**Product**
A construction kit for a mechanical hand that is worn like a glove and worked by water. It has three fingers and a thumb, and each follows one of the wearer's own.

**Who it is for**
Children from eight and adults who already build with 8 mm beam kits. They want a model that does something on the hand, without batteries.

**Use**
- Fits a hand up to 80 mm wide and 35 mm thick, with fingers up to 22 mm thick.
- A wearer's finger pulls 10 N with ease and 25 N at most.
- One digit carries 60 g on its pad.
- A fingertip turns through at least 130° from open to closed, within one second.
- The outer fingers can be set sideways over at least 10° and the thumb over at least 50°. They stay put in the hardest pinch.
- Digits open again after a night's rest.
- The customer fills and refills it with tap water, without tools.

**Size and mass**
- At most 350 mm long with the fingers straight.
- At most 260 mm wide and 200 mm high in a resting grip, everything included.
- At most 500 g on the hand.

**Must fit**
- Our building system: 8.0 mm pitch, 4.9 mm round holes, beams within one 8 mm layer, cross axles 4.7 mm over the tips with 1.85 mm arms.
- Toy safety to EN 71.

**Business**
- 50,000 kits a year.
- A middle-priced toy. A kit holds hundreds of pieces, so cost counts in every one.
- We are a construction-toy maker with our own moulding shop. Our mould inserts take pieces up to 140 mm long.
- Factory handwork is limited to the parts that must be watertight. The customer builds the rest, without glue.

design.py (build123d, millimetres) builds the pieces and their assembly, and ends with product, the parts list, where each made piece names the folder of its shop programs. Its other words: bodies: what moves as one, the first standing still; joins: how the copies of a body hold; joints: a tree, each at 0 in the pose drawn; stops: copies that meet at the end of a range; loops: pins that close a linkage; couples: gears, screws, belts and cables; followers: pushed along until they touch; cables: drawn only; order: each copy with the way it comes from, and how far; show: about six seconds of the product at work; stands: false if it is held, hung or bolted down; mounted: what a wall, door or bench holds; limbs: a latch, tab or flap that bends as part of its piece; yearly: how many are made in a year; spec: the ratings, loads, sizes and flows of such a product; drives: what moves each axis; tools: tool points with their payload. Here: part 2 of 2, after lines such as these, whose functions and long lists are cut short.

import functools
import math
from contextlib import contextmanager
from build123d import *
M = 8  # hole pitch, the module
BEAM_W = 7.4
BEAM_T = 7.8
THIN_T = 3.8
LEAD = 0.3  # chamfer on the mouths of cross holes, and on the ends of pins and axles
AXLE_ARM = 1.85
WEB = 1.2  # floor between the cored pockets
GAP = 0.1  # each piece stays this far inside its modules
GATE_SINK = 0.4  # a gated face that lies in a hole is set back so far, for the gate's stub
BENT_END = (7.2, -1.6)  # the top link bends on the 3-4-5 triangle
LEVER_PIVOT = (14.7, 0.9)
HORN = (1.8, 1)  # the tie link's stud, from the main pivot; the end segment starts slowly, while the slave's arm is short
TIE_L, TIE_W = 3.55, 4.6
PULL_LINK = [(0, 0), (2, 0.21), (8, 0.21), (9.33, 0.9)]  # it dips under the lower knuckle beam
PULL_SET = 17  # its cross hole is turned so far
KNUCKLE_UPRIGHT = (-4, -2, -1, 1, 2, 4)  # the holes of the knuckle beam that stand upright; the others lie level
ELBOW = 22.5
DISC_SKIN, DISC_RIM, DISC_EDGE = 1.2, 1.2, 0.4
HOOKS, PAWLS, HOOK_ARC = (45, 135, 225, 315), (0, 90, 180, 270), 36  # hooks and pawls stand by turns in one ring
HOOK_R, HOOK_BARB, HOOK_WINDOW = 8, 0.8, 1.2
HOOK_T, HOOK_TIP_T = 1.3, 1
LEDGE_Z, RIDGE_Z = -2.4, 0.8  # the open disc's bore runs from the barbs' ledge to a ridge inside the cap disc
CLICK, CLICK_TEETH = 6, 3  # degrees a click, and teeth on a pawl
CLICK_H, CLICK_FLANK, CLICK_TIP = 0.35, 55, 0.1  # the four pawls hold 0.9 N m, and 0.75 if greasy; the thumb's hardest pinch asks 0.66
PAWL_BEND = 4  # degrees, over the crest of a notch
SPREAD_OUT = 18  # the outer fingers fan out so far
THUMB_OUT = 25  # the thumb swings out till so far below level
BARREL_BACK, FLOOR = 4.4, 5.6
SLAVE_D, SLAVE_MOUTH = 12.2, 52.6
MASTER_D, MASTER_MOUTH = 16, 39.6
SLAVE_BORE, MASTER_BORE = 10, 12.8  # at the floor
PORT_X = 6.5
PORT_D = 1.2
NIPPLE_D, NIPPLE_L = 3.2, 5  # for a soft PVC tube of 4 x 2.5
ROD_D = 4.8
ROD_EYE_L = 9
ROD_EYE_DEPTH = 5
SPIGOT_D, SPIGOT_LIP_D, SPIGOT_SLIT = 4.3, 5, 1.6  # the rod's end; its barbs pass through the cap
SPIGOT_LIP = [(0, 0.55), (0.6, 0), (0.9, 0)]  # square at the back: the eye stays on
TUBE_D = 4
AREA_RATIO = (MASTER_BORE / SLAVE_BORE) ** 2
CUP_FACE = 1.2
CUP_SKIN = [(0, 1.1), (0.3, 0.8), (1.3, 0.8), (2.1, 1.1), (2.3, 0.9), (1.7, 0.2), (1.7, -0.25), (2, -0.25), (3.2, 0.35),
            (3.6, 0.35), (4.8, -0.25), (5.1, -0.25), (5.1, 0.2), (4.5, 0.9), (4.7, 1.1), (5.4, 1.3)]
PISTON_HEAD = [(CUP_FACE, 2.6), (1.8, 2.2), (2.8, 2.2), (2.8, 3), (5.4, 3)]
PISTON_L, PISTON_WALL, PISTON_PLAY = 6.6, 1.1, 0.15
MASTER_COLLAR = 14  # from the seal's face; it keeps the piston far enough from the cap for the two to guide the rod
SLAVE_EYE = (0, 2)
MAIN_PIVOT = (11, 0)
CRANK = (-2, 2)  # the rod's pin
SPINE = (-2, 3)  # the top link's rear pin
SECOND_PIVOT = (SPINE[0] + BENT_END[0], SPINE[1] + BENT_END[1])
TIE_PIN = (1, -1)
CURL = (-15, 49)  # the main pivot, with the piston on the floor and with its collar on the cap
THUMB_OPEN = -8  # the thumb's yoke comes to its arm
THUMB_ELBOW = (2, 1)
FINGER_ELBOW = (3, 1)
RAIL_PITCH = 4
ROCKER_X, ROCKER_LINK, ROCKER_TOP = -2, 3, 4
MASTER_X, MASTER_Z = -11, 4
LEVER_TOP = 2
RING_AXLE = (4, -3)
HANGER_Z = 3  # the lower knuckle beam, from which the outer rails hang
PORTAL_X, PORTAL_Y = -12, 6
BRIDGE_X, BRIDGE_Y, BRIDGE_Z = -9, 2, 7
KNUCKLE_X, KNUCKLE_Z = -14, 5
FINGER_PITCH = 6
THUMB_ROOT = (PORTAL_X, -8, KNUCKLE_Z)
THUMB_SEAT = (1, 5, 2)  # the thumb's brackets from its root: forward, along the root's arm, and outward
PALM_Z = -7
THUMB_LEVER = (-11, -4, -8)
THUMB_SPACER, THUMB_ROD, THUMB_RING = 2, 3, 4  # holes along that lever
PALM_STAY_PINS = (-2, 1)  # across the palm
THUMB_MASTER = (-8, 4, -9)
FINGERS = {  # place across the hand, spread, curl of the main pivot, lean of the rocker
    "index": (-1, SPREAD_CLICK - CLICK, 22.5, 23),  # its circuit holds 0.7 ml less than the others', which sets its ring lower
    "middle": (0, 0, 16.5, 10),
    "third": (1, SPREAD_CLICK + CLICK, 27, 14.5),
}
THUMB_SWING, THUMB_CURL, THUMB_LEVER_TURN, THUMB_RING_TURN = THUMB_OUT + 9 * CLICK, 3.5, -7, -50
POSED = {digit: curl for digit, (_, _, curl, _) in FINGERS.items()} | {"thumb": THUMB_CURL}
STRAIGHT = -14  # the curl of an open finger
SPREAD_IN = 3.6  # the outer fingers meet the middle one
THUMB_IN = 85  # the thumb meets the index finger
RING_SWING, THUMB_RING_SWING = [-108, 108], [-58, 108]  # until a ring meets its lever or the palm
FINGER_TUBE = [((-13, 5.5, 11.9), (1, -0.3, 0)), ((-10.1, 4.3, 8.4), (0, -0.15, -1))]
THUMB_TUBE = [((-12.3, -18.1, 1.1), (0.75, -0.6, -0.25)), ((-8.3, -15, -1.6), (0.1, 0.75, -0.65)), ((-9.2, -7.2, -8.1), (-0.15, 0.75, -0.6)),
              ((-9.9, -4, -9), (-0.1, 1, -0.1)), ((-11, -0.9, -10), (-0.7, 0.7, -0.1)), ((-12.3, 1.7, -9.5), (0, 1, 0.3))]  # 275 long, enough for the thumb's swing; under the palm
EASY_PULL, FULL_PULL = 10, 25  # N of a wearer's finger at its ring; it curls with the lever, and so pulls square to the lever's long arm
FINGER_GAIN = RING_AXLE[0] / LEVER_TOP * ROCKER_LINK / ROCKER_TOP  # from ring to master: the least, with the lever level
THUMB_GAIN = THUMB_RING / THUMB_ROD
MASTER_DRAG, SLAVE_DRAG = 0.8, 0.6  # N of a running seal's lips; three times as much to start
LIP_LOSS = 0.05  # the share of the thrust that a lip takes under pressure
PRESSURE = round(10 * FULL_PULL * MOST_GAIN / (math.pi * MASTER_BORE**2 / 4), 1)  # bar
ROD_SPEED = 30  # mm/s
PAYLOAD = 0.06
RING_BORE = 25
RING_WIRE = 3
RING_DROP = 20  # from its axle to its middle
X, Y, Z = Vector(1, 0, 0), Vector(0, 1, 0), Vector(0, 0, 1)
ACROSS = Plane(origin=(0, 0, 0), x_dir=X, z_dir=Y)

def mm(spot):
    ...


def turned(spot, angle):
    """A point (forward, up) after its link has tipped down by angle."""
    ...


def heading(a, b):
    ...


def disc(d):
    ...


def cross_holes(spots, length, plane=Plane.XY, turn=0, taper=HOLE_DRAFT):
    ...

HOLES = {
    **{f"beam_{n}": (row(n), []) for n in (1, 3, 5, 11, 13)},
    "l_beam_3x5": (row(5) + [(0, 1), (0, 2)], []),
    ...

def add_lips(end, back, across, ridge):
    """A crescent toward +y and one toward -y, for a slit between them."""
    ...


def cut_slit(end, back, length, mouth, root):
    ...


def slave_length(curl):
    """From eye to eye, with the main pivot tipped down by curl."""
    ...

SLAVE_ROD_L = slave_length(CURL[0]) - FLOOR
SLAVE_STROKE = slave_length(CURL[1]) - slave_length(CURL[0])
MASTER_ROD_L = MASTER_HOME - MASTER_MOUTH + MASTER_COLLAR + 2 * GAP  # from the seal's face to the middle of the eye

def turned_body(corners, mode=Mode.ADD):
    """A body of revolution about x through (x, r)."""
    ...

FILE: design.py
def piston_rod(bore, length, collar):
    """Piston and rod in one; x = 0 is the face of the seal on its head. Its flutes vent the dry side, and its slit end snaps into the eye."""
    r, end = bore / 2 - PISTON_PLAY, length - ROD_EYE_L
    head = [(x, bore / 2 - inside) for x, inside in PISTON_HEAD]
    flange, neck = head[-1]
    with BuildPart() as part:
        turned_body([(CUP_FACE, 0), *head, (flange, r), (PISTON_L, r), (PISTON_L + 2 * GAP, ROD_D / 2), (end, ROD_D / 2), (end, 0)])
        split(bisect_by=Plane.XZ.offset(GATE_SINK - r))  # the gate's flat
        with BuildSketch(Plane.YZ.offset(collar + 1)):
            with GridLocations(AXLE_ARM + M, AXLE_ARM + M, 2, 2):
                Rectangle(M, M)
        extrude(amount=end - collar - 1 - ROD_EYE_DEPTH, mode=Mode.SUBTRACT)
        with BuildSketch(Plane.YZ.offset(PISTON_L + 1)):
            with GridLocations(AXLE_ARM + M, AXLE_ARM + M, 2, 2):
                Rectangle(M, M)
        extrude(amount=collar - PISTON_L - 3, mode=Mode.SUBTRACT)
        turned_body([(collar - 1.5, 0), (collar - 1.4, ROD_D / 2 + 1), (collar, ROD_D / 2 + 1), (collar, 0)])  # ends the stroke on the cap
        tip = end + ROD_EYE_DEPTH - GAP
        extrude(Plane.YZ.offset(end) * disc(SPIGOT_D), tip - end)
        add_lips(tip, -1, SPIGOT_LIP_D, SPIGOT_LIP)
        cut_slit(tip, -1, tip - end - GAP, SPIGOT_SLIT, SPIGOT_SLIT)
        turned_body([(0, 0), (0, neck - PISTON_WALL), (flange, neck - PISTON_WALL - GAP), (flange, 0)], Mode.SUBTRACT)  # dry, behind the seal
    return part.part


def make_slave_piston():
    return piston_rod(SLAVE_BORE, SLAVE_ROD_L, SLAVE_MOUTH - FLOOR - SLAVE_STROKE)


def make_master_piston():
    return piston_rod(MASTER_BORE, MASTER_ROD_L, MASTER_COLLAR)


def cup(bore):
    """Of 60 Shore A, and run in silicone grease. Its lips are drawn as moulded, wider than the bore; no water reaches the piston's seam"""
    with BuildPart() as part:
        turned_body([(0, 0), *[(x, bore / 2 - inside) for x, inside in CUP_SKIN + PISTON_HEAD[::-1]], (CUP_FACE, 0)])
    return part.part


def make_slave_seal():
    return cup(SLAVE_BORE)


def make_master_seal():
    return cup(MASTER_BORE)


# ---- The wearer's ring: it lies along x, and hangs by two ears on an axle along y
def make_ring():
    bridge = RING_DROP - RING_BORE / 2 - RING_WIRE / 2
    with BuildPart() as part:
        with Locations((RING_DROP, 0)):
            Torus((RING_BORE + RING_WIRE) / 2, RING_WIRE / 2)
        with BuildSketch():
            with Locations((bridge + GAP, 0)):
                RectangleRounded(RING_WIRE + 4 * GAP, 2 * M + WEB, 0.8)
        extrude(amount=RING_WIRE / 2 + 2 * GAP, both=True)
        for side in (1, -1):
            with BuildSketch(ACROSS.offset(side * 0.75 * M)):
                Circle(BEAM_W / 2)
                Rectangle(bridge, RING_WIRE, align=(Align.MIN, Align.CENTER))
            extrude(amount=THIN_T / 2, both=True)
        cross_holes([(0, 0)], 1.5 * M + THIN_T, ACROSS, taper=0.01)
    return part.part


# ---- The kit's colours. A piece is one moulding in one colour.
COLOURS = {"Purple": "#7239b4 plastic", "Turquoise": "#4cc6dc plastic", "White": "#f2f2f2 plastic", "Black": "#1c1c1e plastic",
           "Blue": "#1f6fd0 plastic", "Tan": "#d9b84e plastic", "Grey": "#b4b7bb plastic", "Dark": "#55575b plastic", "Red": "#d5281e plastic",
           "Teal": "#0aa0b4 translucent plastic"}
FASTENERS = {  # how far each reaches along its x, in modules
    **{f"{kind}_{n}": (-n / 2, n / 2) for kind in ("grip_pin", "free_pin", "axle_pin", "axle") for n in (2, 3, 4, 5, 7)},
    "eye_pin": (0.5, 1.5),
}


def shape_of(piece):
    words = piece.split()
    return "_".join(words[words[0] in COLOURS:]).lower()


def material_of(shape):
    if shape.endswith("seal"):
        return "rubber EPDM"
    if shape in FASTENERS or shape.endswith(("piston", "disc")) or shape in ("ring", "pin_block"):  # what springs, slides or is highly stressed
        return "acetal (POM)"
    return "PC" if shape.endswith(("barrel", "cap")) else "ABS"


# ---- The building instructions. put() places one piece, in modules, in the frame and on the body that on() has set.
places, bodies, joins, order = {}, {"frame": []}, [], []
joints, loops, couples, drives, stops, tools, cables, flows = [], [], [], [], [], [], [], []
limbs, followers = [], []
HAND = Pos(0, 0, BEAM_T / 2 - M * (THUMB_LEVER[2] - 2))  # the thumb's lever lies lowest
now = {"body": "frame", "frame": HAND, "steps": order}
CLEAR = 400  # far enough to be outside the hand
SIDES = {1: "left", -1: "right"}


@contextmanager
def on(body=None, frame=None, steps=None):
    before = dict(now)
    now.update({key: value for key, value in (("body", body), ("frame", frame), ("steps", steps)) if value is not None})
    yield
    now.update(before)


def point(*at):
    return (now["frame"] * Pos(mm(at))).position


def way(direction):
    return (now["frame"] * Pos(direction)).position - now["frame"].position


def listed(vector):
    return [round(v, 6) + 0.0 for v in vector]


def step(names, source):
    """source: the side that it comes from, or the moves from its place outward, in modules."""
    if not now["steps"]:
        now["steps"].append({"put": names})
    elif isinstance(source, list):
        moves = [M * move for move in source[:-1]] + [CLEAR * source[-1]]
        now["steps"].append({"put": names, "path": [listed(way(move)) for move in moves]})
    else:
        now["steps"].append({"put": names, "from": listed(way(source)), "travel": CLEAR})


def put(piece, at, x, source=None, y=None, z=None):
    """The piece's own x lies along x; y or z says where its own y or z lies."""
    z = z or (x.cross(y) if y else Y if abs(x.Y) < 0.7 else Z)
    places.setdefault(piece, []).append(now["frame"] * Plane(origin=mm(at), x_dir=x, z_dir=z).location)
    name = f"{piece}-{len(places[piece])}"
    bodies.setdefault(now["body"], []).append(name)
    step([name], source)
    return name


def last_put(piece, back=0):
    return f"{piece}-{len(places[piece]) - back}"


@contextmanager
def group(name, source):
    """What is built aside, and then put on from that side."""
    steps = []
    with on(steps=steps):
        yield
    now["steps"].append({"group": name, "steps": steps})
    step([f"@{name}"], source)


def hinge(name, parent, child, at, axis, **words):
    joints.append({"name": name, "type": "hinge", "on": parent, "moves": child, "at": listed(point(*at)), "axis": listed(way(axis)), **words})


def loop(first, second, at, axis):
    loops.append({"between": [first, second], "at": listed(point(*at)), "axis": listed(way(axis))})


def tool(*at):
    tools.append({"on": last_put("White quarter plate"), "at": listed(point(*at)), "payload_kg": PAYLOAD})


def crossing(a, ra, b, rb, side):
    """Where two links meet that swing about a and b."""
    d = math.dist(a, b)
    angle = math.radians(heading(a, b)) + side * math.acos((d * d + ra * ra - rb * rb) / (2 * d * ra))
    return (a[0] + ra * math.cos(angle), a[1] + ra * math.sin(angle))


def plus(a, b):
    return tuple(p + q for p, q in zip(a, b))


def side_view(spot, y=0):
    return (spot[0], y, spot[1])


def tipped(spot, angle):
    """The frame of a link that pivots at spot (forward, up) and is tipped down by angle."""
    return now["frame"] * Pos(mm(side_view(spot))) * Rot(0, angle, 0)


def cylinder(name, kind, parent, crank, eye, pin, axis, port, source):
    """A cylinder from its eye on the body parent to its rod's pin on the body crank; port is the side on which its nipple stands."""
    span = Vector(pin) - Vector(eye)
    along, length = span.normalized(), M * span.length
    d, mouth, rod_length = {"Slave": (SLAVE_D, SLAVE_MOUTH, SLAVE_ROD_L), "Master": (MASTER_D, MASTER_MOUTH, MASTER_ROD_L)}[kind]
    across = axis.cross(along) * math.copysign(1, axis.cross(along).dot(port))
    barrel_body, rod_body, lower = f"{name} barrel", f"{name} rod", kind.lower()
    with group(f"{name} cylinder", source):
        def out(distance):
            return tuple(Vector(eye) + along * distance / M)
        with on(barrel_body):
            tube = put(f"Teal {lower} barrel", eye, along, y=across)
        with on(rod_body), group(f"{name} piston", along):
            piston = put(f"Black {lower} piston", out(length - rod_length), along, y=axis)
            seal = put(f"{kind} seal", out(length - rod_length), along, -along, y=axis)
        with on(barrel_body):
            cover = put(f"Teal {lower} cap", out(mouth), along, along, y=across)
        with on(rod_body):
            head = put("Black rod eye", pin, -along, along, z=axis)
    joins.extend([[cover, tube, "snap"], [head, piston, "snap"], [seal, piston, "snap"]])
    hinge(f"{name} eye", crank, rod_body, pin, axis)
    loop(barrel_body, parent, eye, axis)
    slide = {"name": name, "type": "slide", "on": rod_body, "moves": barrel_body, "at": listed(point(*out(mouth))), "axis": listed(way(-along))}
    joints.append(slide)
    nipple = Vector(out(PORT_X)) + across * (d / 2 + NIPPLE_L) / M
    flows.append({"of": "water", "bar": PRESSURE, "in": listed(point(*(nipple - across / M))), "out": listed(point(*out(PORT_X))), "bore": PORT_D})
    return {"barrel": tube, "cap": cover, "rod": piston, "seal": seal, "slide": slide, "body": barrel_body,
            "port": point(*(nipple - across * (NIPPLE_L - LEAD) / M)), "out": way(across)}


def root_joint(name, source, cap, lower, axis, swing, **words):
    """Two discs, snapped together; cap and lower are (body, frame), and one of the bodies is the frame."""
    with group(name, source):
        with on(*lower):
            open_half = put("Purple thumb disc" if name == "thumb root" else "Purple finger disc", (0, 0, 0), X, z=Z)
        with on(*cap):
            cap_half = put("Purple cap disc", (0, 0, 0), X, Z, z=Z)
            hinge(name, "frame", ({cap[0], lower[0]} - {"frame"}).pop(), (0, 0, 0), axis, range=swing, holds_by=[f"{name} pawl 1", open_half], **words)
            roof, half = BEAM_T / 2 - DISC_SKIN, HOOK_R * math.sin(math.radians(HOOK_ARC / 2)) + GAP
            for k, angle in enumerate(PAWLS, 1):
                out = X.rotate(Axis.Z, angle)
                along = Z.cross(out)
                corners = [listed((HOOK_R - 2 * HOOK_T) * out - half * along + (LEDGE_Z - GAP) * Z), listed((HOOK_R + CLICK_H + GAP) * out + half * along + (roof - GAP) * Z)]
                root = ((HOOK_R - HOOK_T / 2) * out + roof * Z) / M
                limbs.append({"name": f"{name} pawl {k}", "of": cap_half, "box": [list(map(min, *corners)), list(map(max, *corners))],
                              "at": listed(point(*root)), "axis": listed(way(along)), "range": [0, PAWL_BEND]})
                followers.append({"joint": f"{name} pawl {k}", "between": [f"{name} pawl {k}", open_half], "toward": -1})
    joins.append([cap_half, open_half, "snap"])
    stops.append({"joint": name, "at": swing[1], "between": [cap_half, open_half]})


def reach_of(digit):
    return (THUMB_OPEN, CURL[1]) if digit == "thumb" else CURL


def stroke_to(digit, curl):
    return round(slave_length(curl) - slave_length(POSED[digit]), 2)


def curled(**curls):
    return {f"{digit} slave": stroke_to(digit, curl) for digit, curl in curls.items()}


def clicked(thumb, index=0, third=0):
    """The three root joints, set outward by so many clicks."""
    return {"thumb root": thumb * CLICK, "index spread": index * CLICK, "third spread": third * CLICK}


def fingers_open():
    return curled(**{digit: STRAIGHT for digit in FINGERS})


def slave_force(digit, pull):
    """What that pull at the digit's ring gives at its slave's rod."""
    gain = THUMB_GAIN if digit == "thumb" else FINGER_GAIN
    return round((gain * pull - MASTER_DRAG) * (1 - LIP_LOSS) ** 2 / AREA_RATIO - SLAVE_DRAG, 1)


def circuit(digit, master, slave, through, arm_body="frame"):
    """One tube of water ties the slave's piston to the master's."""
    stroke = slave["slide"]["range"] = [stroke_to(digit, end) for end in reach_of(digit)]
    master["slide"]["range"] = [round(-v / AREA_RATIO, 2) for v in stroke[::-1]]
    couples.append({"follows": f"{digit} master", "drive": f"{digit} slave", "ratio": round(-1 / AREA_RATIO, 4), "cable": True})
    drives.append({"joint": f"{digit} slave", "by": [slave["barrel"], slave["rod"]], "rated": slave_force(digit, EASY_PULL), "peak": slave_force(digit, FULL_PULL), "speed": ROD_SPEED})
    for end, pair in zip(CURL, (("seal", "barrel"), ("rod", "cap"))):
        if end in reach_of(digit):
            stops.append({"joint": f"{digit} slave", "at": stroke_to(digit, end), "between": [slave[part] for part in pair]})
    ends = [[slave["body"], listed(slave["port"]), listed(slave["out"])], [master["body"], listed(master["port"]), listed(-master["out"])]]
    between = [["frame" if k else arm_body, listed(point(*at)), listed(Vector(direction).normalized())] for k, (at, direction) in enumerate(through)]
    # Filling: each cylinder is stroked under water, port upward, until no more air comes out; the master has its tube on. The master is then
    # drawn back to its cap, the slave is pushed home, and the tube goes on its nipple, all under water; the pair is pinned in as it is.
    # To refill it in the glove: pull the tube off the slave, dip its end and work the ring until no air comes, raise the ring to its stop,
    # straighten the digit and push the tube on. A few drops let out there set a ring lower.
    cables.append({"d": TUBE_D, "finish": COLOURS["Teal"], "through": [ends[0], *between, ends[1]]})


def half_segment(kind, side, y, first_pin, colour):
    """A fairing with the end block under its foot, in the frame of its lowest row of holes."""
    put(f"{colour} {kind} fairing {SIDES[side]}", (0, side * y, 0), X, z=Z)
    for x in (first_pin, first_pin + 1):
        put("Black grip pin 2", (x, side * (y + 1), -0.5), Z, -Z, z=X)
    put(f"{colour} end block", (first_pin - 1, side * (y + 1), -1), X, -Z, z=Z)


def first_segment(digit, kind, spine, top_pin):
    """The purple segment, in the frame of the main pivot. Its far half carries the pins."""
    def half(side):
        with on(frame=now["frame"] * Pos(mm((CRANK[0], 0, 1)))):
            half_segment(kind, side, 1, 3, "Purple")
            put("Blue axle pin 2", (0.5, side, 0), X, -X, z=Z)
            put("Purple end block", (0, side, 0), Z, -X, z=Y)
    with group(f"{digit} far half", -Y):
        half(-1)
        put(top_pin, side_view(SPINE), Y, Y)
        put("Tan free pin 3", side_view(CRANK), Y, Y)
        put("Blue grip pin 3", (0, 0, SPINE[1]), Y, Y)
    put(spine, side_view(SPINE), X, Y, y=Z)
    return half


def main_axle():
    for side in SIDES:
        put("Purple bush", (0, side, 0), X, -Z, z=Y)
    put("Grey axle 5", (0, 0, 0), Y, Y, z=Z)


def fingertip(digit, source, pin):
    """In the frame of the double block's pin holes."""
    with group(f"{digit} fingertip", source):
        put("Turquoise double block", (0, 0, 1), -Z, z=Y)
        for side in SIDES:
            put(pin[0], (pin[1], side / 2, 0), X, pin[2], z=Z)
            put(f"Turquoise tip fairing {SIDES[-side]}", (0, side / 2, 0), X, X, z=-Z)
        with group(f"{digit} nail", Z):
            put("Grey axle 3", (2, 0, 1), Y, z=Z)
            for side in SIDES:
                put("White quarter plate", (2, side / 4, 1), X, side * Y, y=-Z)
                put("Turquoise axle block", (1, side, 1), X, side * Y, z=Z)
        put("Grey axle 3", (0, 0, 1), Y, Y, z=Z)


def second_segment(digit):
    """The turquoise segment, in the frame of the second pivot."""
    for side in SIDES:
        with group(f"{digit} {SIDES[side]} cheek", side * Y):
            half_segment("short", side, 0.5, 2, "Turquoise")
            put("Purple eye pin", (0, 1.5 * side, 0), X, -X, z=Y)
            put("Blue axle pin 2", (1.5, side / 2, 1), -X, X, z=Z)
            put("Turquoise elbow connector", side_view(FINGER_ELBOW, side / 2), X, X, y=Z)
            if side > 0:
                put("Blue grip pin 2", (2, 0, 2), Y, -Y)
    with on(frame=tipped(FINGER_ELBOW, ELBOW) * Pos(2 * M, 0, 0)):
        fingertip(digit, X, ("Black axle pin 3", 0, -X))


def arm_and_slave(digit, arm_body, curl, middle_layer, pins):
    """The two brackets, what lies between them, and the slave cylinder."""
    put("Purple L beam 3x5", (0, -1, 0), X, y=Z)
    for spot in pins:
        put("Blue grip pin 3", side_view(spot), Y, Y)
    put("Tan free pin 3", side_view(SLAVE_EYE), Y, Y)
    middle_layer()
    pin = plus(MAIN_PIVOT, turned(CRANK, curl))
    hinge(digit, arm_body, f"{digit} segment", side_view(MAIN_PIVOT), Y, range=[end - curl for end in reach_of(digit)])
    slave = cylinder(f"{digit} slave", "Slave", arm_body, f"{digit} segment", side_view(SLAVE_EYE), side_view(pin), Y, Z, Y)
    put("Purple L beam 3x5", (0, 1, 0), X, Y, y=Z)
    return slave


def finger(digit, arm_body, curl):
    """In the frame of its brackets' corner: x forward, z up."""
    def middle_layer():
        put("Purple pin block", (1, 0, 0), X, Y, z=Z)
        put("Purple finger arm", side_view(MAIN_PIVOT), X, Y, y=Z)
    slave = arm_and_slave(digit, arm_body, curl, middle_layer, [(1, 0), (3, 0), (4, 0)])
    joins.extend([last_put("Purple pin block"), last_put("Purple L beam 3x5", back), "snap"] for back in (0, 1))
    horn, pivot = plus(MAIN_PIVOT, HORN), plus(MAIN_PIVOT, turned(SECOND_PIVOT, curl))
    tie_pin = crossing(horn, TIE_L, pivot, math.hypot(*TIE_PIN), -1)
    tip_angle = heading((0, 0), TIE_PIN) - heading(pivot, tie_pin)
    segment, tip = tipped(MAIN_PIVOT, curl), tipped(pivot, tip_angle)
    tie = (Vector(side_view(tie_pin)) - Vector(side_view(horn))).normalized()
    with on(f"{digit} segment", segment):
        half = first_segment(digit, "long", "Turquoise top link", "Black grip pin 3")
    with on(f"{digit} tie"):
        put("Purple tie link", side_view(horn, 0.25), tie, Y, z=Y)
    with group(f"{digit} end segment", tie), on(f"{digit} tip", tip):
        second_segment(digit)
        with on(frame=tipped(FINGER_ELBOW, ELBOW)):
            tool(6, 0, 0)
    with on(f"{digit} tip", tip):
        for side in SIDES:
            put("Purple half bush", side_view(TIE_PIN, 0.75 * side), X, (X - Z).normalized(), z=Y)
        put("Dark axle 4", side_view(TIE_PIN), Y, Y, z=Z)
    with on(f"{digit} segment", segment):
        with group(f"{digit} near half", Y):
            half(1)
        main_axle()
        bend = Vector(side_view(BENT_END)) - Vector(6, 0, 0)
        for side in SIDES:
            put("Purple half bush", side_view(SECOND_PIVOT, 0.75 * side), bend, Z, z=Y)
        put("Dark axle 4", side_view(SECOND_PIVOT), Y, Y, z=bend)
    hinge(f"{digit} tip", f"{digit} segment", f"{digit} tip", side_view(pivot), Y)
    hinge(f"{digit} tie", arm_body, f"{digit} tie", side_view(horn), Y)
    loop(f"{digit} tie", f"{digit} tip", side_view(tie_pin), Y)
    return slave


def thumb():
    """In the frame of its brackets' corner; the root's arm lies along y. Its tip is fixed to its one segment."""
    def middle_layer():
        put("Purple end block", (0, 0, -1), Z, Y, z=Y)
        put("Purple beam 11", (1, 0, 0), X, Y, z=Y)
    slave = arm_and_slave("thumb", "thumb arm", THUMB_CURL, middle_layer, [(0, 0), (0, 1), (1, 0), (4, 0)])
    with on("thumb segment", tipped(MAIN_PIVOT, THUMB_CURL)):
        half = first_segment("thumb", "short", "Turquoise beam 5", "Blue grip pin 3")
        with group("thumb near half", Y):
            half(1)
        main_axle()
        with group("thumb end", X):
            put("Purple yoke", (0, 0, 1), Y, y=Z)
            for side in SIDES:
                put("Black grip pin 2", (-0.5, side, 2), X, -X, z=Z)
                put("Blue axle pin 2", (0.5, side / 2, 1), -X, X, z=Z)
                put("Purple elbow connector", side_view(THUMB_ELBOW, side / 2), X, X, y=Z)
            with on(frame=tipped(THUMB_ELBOW, ELBOW)):
                for side in SIDES:
                    put("Blue axle pin 2", (1.5, side / 2, 0), X, X, z=Z)
                with on(frame=now["frame"] * Pos(M, 0, M)):
                    fingertip("thumb", X, ("Black grip pin 2", 0.5, X))
                tool(5, 0, 1)
    return slave

def rail_unit(digit):
    """One rail with its master, rocker, link and finger lever: x forward from the wrist bar, z up."""
    hand, lean = FINGERS[digit][0] or 1, FINGERS[digit][3]
    last = hand * Y  # the side that is closed last
    foot, eye = (-ROCKER_X, 0), (-MASTER_X, MASTER_Z)
    knee, top = (plus(foot, turned((0, height), lean)) for height in (ROCKER_LINK, ROCKER_TOP))
    link_end = plus(turned((3, 0), PULL_SET), PULL_LINK[-1])
    head = crossing(knee, math.hypot(*link_end), LEVER_PIVOT, LEVER_TOP, 1)
    lever = tipped(LEVER_PIVOT, 90 - heading(LEVER_PIVOT, head))
    link = tipped(knee, heading((0, 0), link_end) - heading(knee, head))
    rocker = tipped(foot, lean)

    def layer(side):
        put("Purple L beam 3x5", (eye[0], side, 0), Z, side * Y, y=-X)
        with on(f"{digit} rocker", rocker):
            put("Purple beam 5", (0, side, 0), Z, side * Y, z=Y)
        with on(f"{digit} lever", lever):
            put("Black L beam 2x4", (0, side, -1), Z, side * Y, y=X)

    put("Purple rail", (0, 0, 0), X, y=Z)
    for x in (eye[0], eye[0] - 2):
        put("Blue grip pin 3", (x, 0, 0), last, -last)
    with on(f"{digit} rocker"):
        put("Tan free pin 3", side_view(foot), last, -last)
    with on(f"{digit} lever"):
        put("Tan free pin 3", side_view(LEVER_PIVOT), last, -last)
    layer(-hand)
    put("Tan free pin 3", side_view(eye), last, last)
    with on(f"{digit} rocker"):
        put("Tan free pin 3", side_view(top), last, last)
    with on(f"{digit} lever", lever):
        for x in (0, 1):
            put("Blue grip pin 3", (x, 0, -1), last, last)
        put("Grey axle 3", (0, 0, LEVER_TOP), Y, last, z=Z)
        put("Black L beam 3x5", (4, 0, -1), -X, last, y=-Z)
        with on(f"{digit} ring"):
            put("Black ring", side_view(RING_AXLE), -Z, -Z, y=Y)
            put("Red axle 2", side_view(RING_AXLE), Y, last, z=Z)
        hinge(f"{digit} ring", f"{digit} lever", f"{digit} ring", side_view(RING_AXLE), Y, range=RING_SWING, holds_by="hand")
    with on(f"{digit} link", link), group(f"{digit} link", last):
        with on(frame=tipped((0, 0), PULL_SET)):
            put("Purple axle block", (1, 0, 0), X, z=Z)
            put("Red axle 2", (2, 0, 0), Y, Y, z=Z)
            put("Purple thin beam", (2, -0.75, 0), X, -Y, z=Y)
            put("Red axle 2", (3, 0, 0), Y, Y, z=Z)
        put("Purple pull link", side_view(turned((3, 0), PULL_SET)), X, Y, y=Z)
        with on(frame=tipped((0, 0), PULL_SET)):
            put("Purple thin beam", (2, 0.75, 0), X, Y, z=Y)
            put("Grey axle 3", (0, 0, 0), Y, Y, z=Z)
    hinge(f"{digit} lever", "frame", f"{digit} lever", side_view(LEVER_PIVOT), Y)
    hinge(f"{digit} rocker", "frame", f"{digit} rocker", side_view(foot), Y)
    master = cylinder(f"{digit} master", "Master", "frame", f"{digit} rocker", side_view(eye), side_view(top), Y, Z, last)
    layer(hand)
    hinge(f"{digit} link", f"{digit} rocker", f"{digit} link", side_view(knee), Y)
    loop(f"{digit} link", f"{digit} lever", side_view(head), Y)
    return master


def forward(*at):
    """A frame whose x points to the fingertips."""
    return HAND * Pos(mm(at)) * Rot(0, 0, 180)


def back_of_hand():
    """Three rails, the wrist bar that joins them, the side beams and the white bridge, whose front axle waits for the racks."""
    masters = {}
    with on(frame=forward(0, 0, 0)):
        masters["middle"] = rail_unit("middle")
    put("Blue grip pin 3", (0, 0, 0), Y, -Y)
    for digit in ("index", "third"):
        side = FINGERS[digit][0]
        out, y = side * Y, side * RAIL_PITCH
        put("Purple pin sleeve", (0, 1.5 * side, 0), Y, out, z=Z)
        put("Blue grip pin 3", (MASTER_X, 2 * side, 1), out, out)  # the middle rail hangs on its neighbours' brackets
        put("Purple beam 1", (MASTER_X, 2 * side, 1), X, out, z=Y)
        with group(f"{digit} rail", out):
            with on(frame=forward(0, y, 0)):
                masters[digit] = rail_unit(digit)
            put("Blue grip pin 3", (0, y - side, 0), -out, -out)
            put("Black grip pin 2", (-1, y - side / 2, 0), Y, -out)
            put("Purple L beam 2x4", (-1, y - side, 0), Z, -out, y=X)
        for x in (-4, -8):
            put("Blue grip pin 3", (x, y + side, 0), out, out)
        put("Purple beam 5", (-4, y + side, 0), -X, out, z=Y)
        put("Purple double bent beam", (-3, side * PORTAL_Y, 0), -X, out, y=Z)
    for side in SIDES:
        put("White double bent beam", (BRIDGE_X, side * BRIDGE_Y, BRIDGE_Z), X, Z, y=Z)
    put("White axle sleeve", (-1, 0, 3), Y, X, z=Z)
    put("Grey axle 7", (-1, 0, 3), Y, -Y, z=Z)
    return masters


def thumb_frame():
    """At the thumb's root: x forward, y along the root's arm, z outward."""
    swing = math.radians(THUMB_SWING)
    return HAND * Plane(origin=mm(THUMB_ROOT), x_dir=-X, z_dir=(0, -math.sin(swing), math.cos(swing))).location


def portal():
    """The arch over the hand that carries the knuckles and the thumb's root."""
    with group("portal", Z):
        put("Purple beam 13", (PORTAL_X - 1, -PORTAL_Y, KNUCKLE_Z), Y, z=X)
        for side in SIDES:
            for y in (PORTAL_Y, PORTAL_Y - 2):
                put("Blue grip pin 3", (PORTAL_X, side * y, KNUCKLE_Z), X, X)
        root_joint("thumb root", X, ("frame", HAND * Plane(origin=mm(THUMB_ROOT), x_dir=Y, z_dir=-X).location),
                   ("thumb arm", thumb_frame() * Plane.YZ.location), Z, [THUMB_SWING - THUMB_IN, THUMB_SWING - THUMB_OUT])
        put("Purple beam 3", (PORTAL_X, PORTAL_Y - 2, KNUCKLE_Z), Y, X, z=X)
        for side in SIDES:
            y = side * PORTAL_Y
            put("Purple L beam 3x5", (PORTAL_X + 1, y, KNUCKLE_Z), -Z, X, y=-side * Y)
            put("Blue grip pin 3", (PORTAL_X, y, HANGER_Z), -X, -X, z=Z)
            put("Black grip pin 2", (PORTAL_X + 0.5, y, KNUCKLE_Z - 4), X, -X)
            put("Purple beam 11", (PORTAL_X, y, PALM_Z), Z, -X, z=X)
        put("Purple beam 13", (PORTAL_X - 1, -PORTAL_Y, HANGER_Z), Y, -X, z=X)
        for side in SIDES:
            put("Black grip pin 2", (PORTAL_X - 0.5, side * (RAIL_PITCH + 1), HANGER_Z), X, X, z=Z)
            put("Purple hanger block", (PORTAL_X, side * (RAIL_PITCH + 1), 0), Z, X, z=X)
        for y in (-3, 0, 3):
            put("Black grip pin 2", (KNUCKLE_X + 0.5, y, KNUCKLE_Z), X, -X)
        put("Purple knuckle beam", (KNUCKLE_X, 0, KNUCKLE_Z), Y, -X, z=Z)
    for side in SIDES:
        out, x = side * Y, PORTAL_X + 1
        put("Red axle 2", (PORTAL_X, side * (RAIL_PITCH + 0.5), 0), Y, [-2.2 * out, -Z], z=Z)
        for z in (PALM_Z, PALM_Z + 2):
            put("Black eye pin", (x, side * PORTAL_Y, z), -X, X, z=Y)
        for z in (PALM_Z, PALM_Z + 2, PALM_Z + 4):
            put("Black grip pin 2", (x, side * (PORTAL_Y + 0.5), z), Y, out)
        put("Blue axle pin 2", (x, side * (PORTAL_Y + 0.5), PALM_Z + 3), out, out, z=Z)
        put("Purple beam 5", (x, side * (PORTAL_Y + 1), PALM_Z), Z, out, z=Y)


def palm():
    """The bar across the palm, its two fairings, and under them the thumb's master and its lever of two beams"""
    x = PORTAL_X + 1
    for side in SIDES:
        put("Blue grip pin 3", (x, side * PORTAL_Y, PALM_Z + 1), X, X)
    put("Black beam 13", (x, -PORTAL_Y, PALM_Z + 1), Y, X, z=X)
    with group("palm", X):
        put("Black knuckle beam", (x, 0, PALM_Z), Y, z=Z)
        for side in SIDES:
            put("Black grip pin 2", (x + 0.5, 5 * side, PALM_Z), X, X)
            put("Black L beam 3x5", (x + 1, side * PORTAL_Y, PALM_Z), -side * Y, X, y=Z)
            put("Blue grip pin 3", (x + 1, 3 * side, PALM_Z), -X, X)
            put("Black grip pin 2", (x + 1.5, 2 * side, PALM_Z), X, X)
            put(f"Black short fairing {SIDES[-side]}", (x + 1, 2 * side, PALM_Z), X, X, z=side * Y)
        lever = HAND * Pos(mm(THUMB_LEVER)) * Rot(0, 0, THUMB_LEVER_TURN)
        for y in PALM_STAY_PINS:
            put("Black grip pin 3", (x, y, PALM_Z - 1), -Z, -Z, z=X)
            put("Black beam 1", (x, y, PALM_Z - 1), X, -Z, z=Z)
        with on("thumb lever", lever):
            put("Black beam 5", (0, 0, 0), X, -Z, z=Z)
        put("Black palm stay", plus(THUMB_LEVER, (0, 0, -1)), Y, -Z, z=Z)
        put("Dark axle 4", plus(THUMB_LEVER, (0, 0, -0.5)), Z, -Z, z=X)
        with on("thumb lever", lever):
            put("Black grip pin 3", (THUMB_SPACER, 0, -1), -Z, -Z, z=Y)
            put("Black beam 1", (THUMB_SPACER, 0, -1), X, -Z, z=Z)
            put("Tan free pin 3", (THUMB_ROD, 0, -1), -Z, -Z, z=Y)
            pin = tuple((point(THUMB_ROD, 0, -1) - HAND.position) / M)
            with on("thumb ring", lever * Pos(THUMB_RING * M, 0, 0) * Rot(0, 0, THUMB_RING_TURN)):
                put("Black ring", (0, 0, 0), X, X, y=Z)
                put("Red axle 2", (0, 0, 0), Z, -Z, z=X)
            hinge("thumb ring", "thumb lever", "thumb ring", (THUMB_RING, 0, 0), Z, range=THUMB_RING_SWING, holds_by="hand")
        put("Tan free pin 3", plus(THUMB_MASTER, (0, 0, 1)), -Z, -Z, z=Y)
        for y in (THUMB_MASTER[1], THUMB_MASTER[1] - 2):
            put("Black grip pin 2", (x, y, PALM_Z - 0.5), Z, -Z, z=X)
        put("Black L beam 3x5", (x, THUMB_MASTER[1], PALM_Z - 1), X, -Z, y=-Y)
        hinge("thumb lever", "frame", "thumb lever", THUMB_LEVER, Z)
        master = cylinder("thumb master", "Master", "frame", "thumb lever", THUMB_MASTER, pin, Z, -X, -Z)
        with on("thumb lever", lever):
            put("Black beam 5", (0, 0, -2), X, -Z, z=Z)
    return master


def knuckles(masters):
    """Each finger on its root, and the two racks that brace the knuckles against the bridge."""
    z = KNUCKLE_Z + 1
    for y in KNUCKLE_UPRIGHT:
        put("Black grip pin 2", (KNUCKLE_X, y, z - 0.5), Z, Z, z=X)
    for digit, (side, spread, *_) in FINGERS.items():
        if side:
            root = forward(KNUCKLE_X, side * FINGER_PITCH, z)
            root_joint(f"{digit} spread", Z, (f"{digit} arm", root * Rot(0, 0, -spread)), ("frame", root * Rot(0, 0, 90 * side)), -side * Z,
                       [-SPREAD_IN - abs(spread), SPREAD_OUT - abs(spread)], after=fingers_open())
        else:
            put("Purple T beam", (KNUCKLE_X, 0, z), -X, Z, z=Z)
    for side in SIDES:
        y = side * (BRIDGE_Y + 1)
        put("Black grip pin 2", (KNUCKLE_X, y, z + 0.5), Z, Z, z=X)
        put("White rack", (BRIDGE_X + 1, y, BRIDGE_Z), -X, Z, z=Z)
    put("White axle sleeve", (BRIDGE_X, 0, BRIDGE_Z), Y, Z, z=Z)
    put("Grey axle 7", (BRIDGE_X, 0, BRIDGE_Z), Y, Y, z=Z)
    for digit, (side, spread, curl, _) in FINGERS.items():
        arm_body = f"{digit} arm" if side else "frame"
        with on(arm_body, forward(KNUCKLE_X, side * FINGER_PITCH, z + 1) * Rot(0, 0, -spread)):
            put("Blue grip pin 2" if side else "Black grip pin 2", (0, 0, -0.5), Z, Z, z=X)
            put("Black grip pin 2", (2, 0, -0.5), Z, Z, z=X)
            with group(f"{digit} finger", Z):
                slave = finger(digit, arm_body, curl)
        arch = [((x, side * y, height), (dx, side * dy, dz)) for (x, y, height), (dx, dy, dz) in FINGER_TUBE]
        circuit(digit, masters[digit], slave, arch)


def thumb_on_root(master):
    root = thumb_frame()
    _, reach, out = THUMB_SEAT
    with on("thumb arm", root):
        for y in (2, 4):
            put("Black grip pin 2", (0.5, y, 0), X, [2 * X, Z], z=Z)
        put("Purple L beam 2x4", (1, 2, 0), Y, [2 * X, Z], y=-Z)
        with on(frame=root * Pos(mm(THUMB_SEAT))), group("thumb", Z):
            slave = thumb()
        put("Purple thin beam", (0.25, reach, 0), Z, Y, z=X)
        for z in (0, out - 1):
            put("Red axle 2", (1, reach, z), X, -X, z=Z)
        put("Purple thin beam", (1.75, reach, 0), Z, [X * 0.6, Y], z=X)
    circuit("thumb", master, slave, THUMB_TUBE, "thumb arm")
    slave["slide"]["after"] = fingers_open()  # else it closes on the index finger


def find_joins():
    """A pin's ends snap into their holes; the middle of a gripping pin and every axle are pushed in by hand, and hold by friction."""
    body_of = {name: body for body, names in bodies.items() for name in names}
    copies = [(f"{piece}-{k}", shape_of(piece), place) for piece, spots in places.items() for k, place in enumerate(spots, 1)]
    holes = [(name, kind, (place * Pos(mm(spot))).position) for name, shape, place in copies
             for kind, spots in zip(("snap", "press"), HOLES.get(shape, ())) for spot in spots]
    for name, shape, place in copies:
        if shape in FASTENERS:
            start, along = place.position, place.x_axis.direction
            for host, kind, centre in holes:
                if body_of[host] == body_of[name] and host != name:
                    reach = (centre - start).dot(along)
                    within = FASTENERS[shape][0] < reach / M < FASTENERS[shape][1] and (centre - start - along * reach).length < 0.5
                    lipless = shape.endswith("pin_3") and abs(reach) < M / 2
                    join = [name, host, "press" if lipless else kind]
                    if within and (kind == "press" or "pin" in shape) and not (lipless and "free" in shape) and join not in joins:
                        joins.append(join)


def build():
    masters = back_of_hand()
    portal()
    thumb_master = palm()
    knuckles(masters)
    thumb_on_root(thumb_master)
    find_joins()


@functools.cache
def made(shape):
    return globals()[f"make_{shape}"]()


def copies(piece):
    return [place * made(shape_of(piece)) for place in places[piece]]


def described(piece):
    shape = shape_of(piece)
    words = {"folder": shape, "material": material_of(shape), "finish": COLOURS.get(piece.split()[0], "black rubber")}
    return words | ({"flexible": True} if shape.startswith("free_pin") else {})


build()

if __name__ == "__main__":
    assembly = Compound(children=[
        *copies("Red axle 2"),  # Red axle 2
        *copies("Grey axle 3"),  # Grey axle 3
        *copies("Dark axle 4"),  # Dark axle 4
        *copies("Grey axle 5"),  # Grey axle 5
        *copies("Grey axle 7"),  # Grey axle 7
        *copies("Purple axle block"),  # Purple axle block
        *copies("Turquoise axle block"),  # Turquoise axle block
        *copies("Blue axle pin 2"),  # Blue axle pin 2
        *copies("Black axle pin 3"),  # Black axle pin 3
        *copies("White axle sleeve"),  # White axle sleeve
        *copies("Black beam 1"),  # Black beam 1
        *copies("Purple beam 1"),  # Purple beam 1
        *copies("Purple beam 11"),  # Purple beam 11
        *copies("Black beam 13"),  # Black beam 13
        *copies("Purple beam 13"),  # Purple beam 13
        *copies("Purple beam 3"),  # Purple beam 3
        *copies("Black beam 5"),  # Black beam 5
        *copies("Purple beam 5"),  # Purple beam 5
        *copies("Turquoise beam 5"),  # Turquoise beam 5
        *copies("Purple bush"),  # Purple bush
        *copies("Purple cap disc"),  # Purple cap disc
        *copies("Purple double bent beam"),  # Purple double bent beam
        *copies("White double bent beam"),  # White double bent beam
        *copies("Turquoise double block"),  # Turquoise double block
        *copies("Purple elbow connector"),  # Purple elbow connector
        *copies("Turquoise elbow connector"),  # Turquoise elbow connector
        *copies("Purple end block"),  # Purple end block
        *copies("Turquoise end block"),  # Turquoise end block
        *copies("Black eye pin"),  # Black eye pin
        *copies("Purple eye pin"),  # Purple eye pin
        *copies("Purple finger arm"),  # Purple finger arm
        *copies("Purple finger disc"),  # Purple finger disc
        *copies("Tan free pin 3"),  # Tan free pin 3
        *copies("Black grip pin 2"),  # Black grip pin 2
        *copies("Blue grip pin 2"),  # Blue grip pin 2
        *copies("Black grip pin 3"),  # Black grip pin 3
        *copies("Blue grip pin 3"),  # Blue grip pin 3
        *copies("Purple half bush"),  # Purple half bush
        *copies("Purple hanger block"),  # Purple hanger block
        *copies("Black knuckle beam"),  # Black knuckle beam
        *copies("Purple knuckle beam"),  # Purple knuckle beam
        *copies("Black L beam 2x4"),  # Black L beam 2x4
        *copies("Purple L beam 2x4"),  # Purple L beam 2x4
        *copies("Black L beam 3x5"),  # Black L beam 3x5
        *copies("Purple L beam 3x5"),  # Purple L beam 3x5
        *copies("Purple long fairing left"),  # Purple long fairing left
        *copies("Purple long fairing right"),  # Purple long fairing right
        *copies("Teal master barrel"),  # Teal master barrel
        *copies("Teal master cap"),  # Teal master cap
        *copies("Black master piston"),  # Black master piston
        *copies("Master seal"),  # Master seal
        *copies("Black palm stay"),  # Black palm stay
        *copies("Purple pin block"),  # Purple pin block
        *copies("Purple pin sleeve"),  # Purple pin sleeve
        *copies("Purple pull link"),  # Purple pull link
        *copies("White quarter plate"),  # White quarter plate
        *copies("White rack"),  # White rack
        *copies("Purple rail"),  # Purple rail
        *copies("Black ring"),  # Black ring
        *copies("Black rod eye"),  # Black rod eye
        *copies("Black short fairing left"),  # Black short fairing left
        *copies("Purple short fairing left"),  # Purple short fairing left
        *copies("Turquoise short fairing left"),  # Turquoise short fairing left
        *copies("Black short fairing right"),  # Black short fairing right
        *copies("Purple short fairing right"),  # Purple short fairing right
        *copies("Turquoise short fairing right"),  # Turquoise short fairing right
        *copies("Teal slave barrel"),  # Teal slave barrel
        *copies("Teal slave cap"),  # Teal slave cap
        *copies("Black slave piston"),  # Black slave piston
        *copies("Slave seal"),  # Slave seal
        *copies("Purple T beam"),  # Purple T beam
        *copies("Purple thin beam"),  # Purple thin beam
        *copies("Purple thumb disc"),  # Purple thumb disc
        *copies("Purple tie link"),  # Purple tie link
        *copies("Turquoise tip fairing left"),  # Turquoise tip fairing left
        *copies("Turquoise tip fairing right"),  # Turquoise tip fairing right
        *copies("Turquoise top link"),  # Turquoise top link
        *copies("Purple yoke"),  # Purple yoke
    ])

product = {
    "name": "Hydraulic glove kit",
    "yearly": 50000,
    "pieces": {piece: described(piece) for piece in places},
    "bodies": bodies,
    "joins": joins,
    "joints": joints,
    "loops": loops,
    "couples": couples,
    "drives": drives,
    "stops": stops,
    "limbs": limbs,
    "followers": followers,
    "tools": tools,
    "cables": cables,
    "order": order,
    "show": [
        {"move": fingers_open() | curled(thumb=THUMB_OPEN + 1) | clicked(6), "seconds": 1.3},
        {"move": curled(thumb=40) | clicked(6, index=2, third=1), "seconds": 1},
        {"move": curled(middle=45, third=45, thumb=THUMB_OPEN + 1) | clicked(6), "seconds": 1.3},
        {"move": curled(index=42, middle=0, third=0) | clicked(6), "seconds": 1.2},
        {"move": curled(**POSED) | clicked(0), "seconds": 1.2},
    ],
    "spec": {
        "grams": 400,
        "size": [None, 205, 180],
        "loads": [{"in": f"Teal {kind} barrel-1", "bar": PRESSURE} for kind in ("master", "slave")],
        "flows": flows,
        # "rated" is what 10 N at the ring leave after the seals; 0.1 N m at the main pivot takes 7 N there when curled, 14 N when open
        "work": [{"drive": "middle slave", "by": "fluid", "out": "middle", "travel": CURL[1] - CURL[0], "newtons": 100, "rated": slave_force("middle", EASY_PULL)}],
    },
    "stands": False,
    "mounted": ["Black beam 13-1"],
}
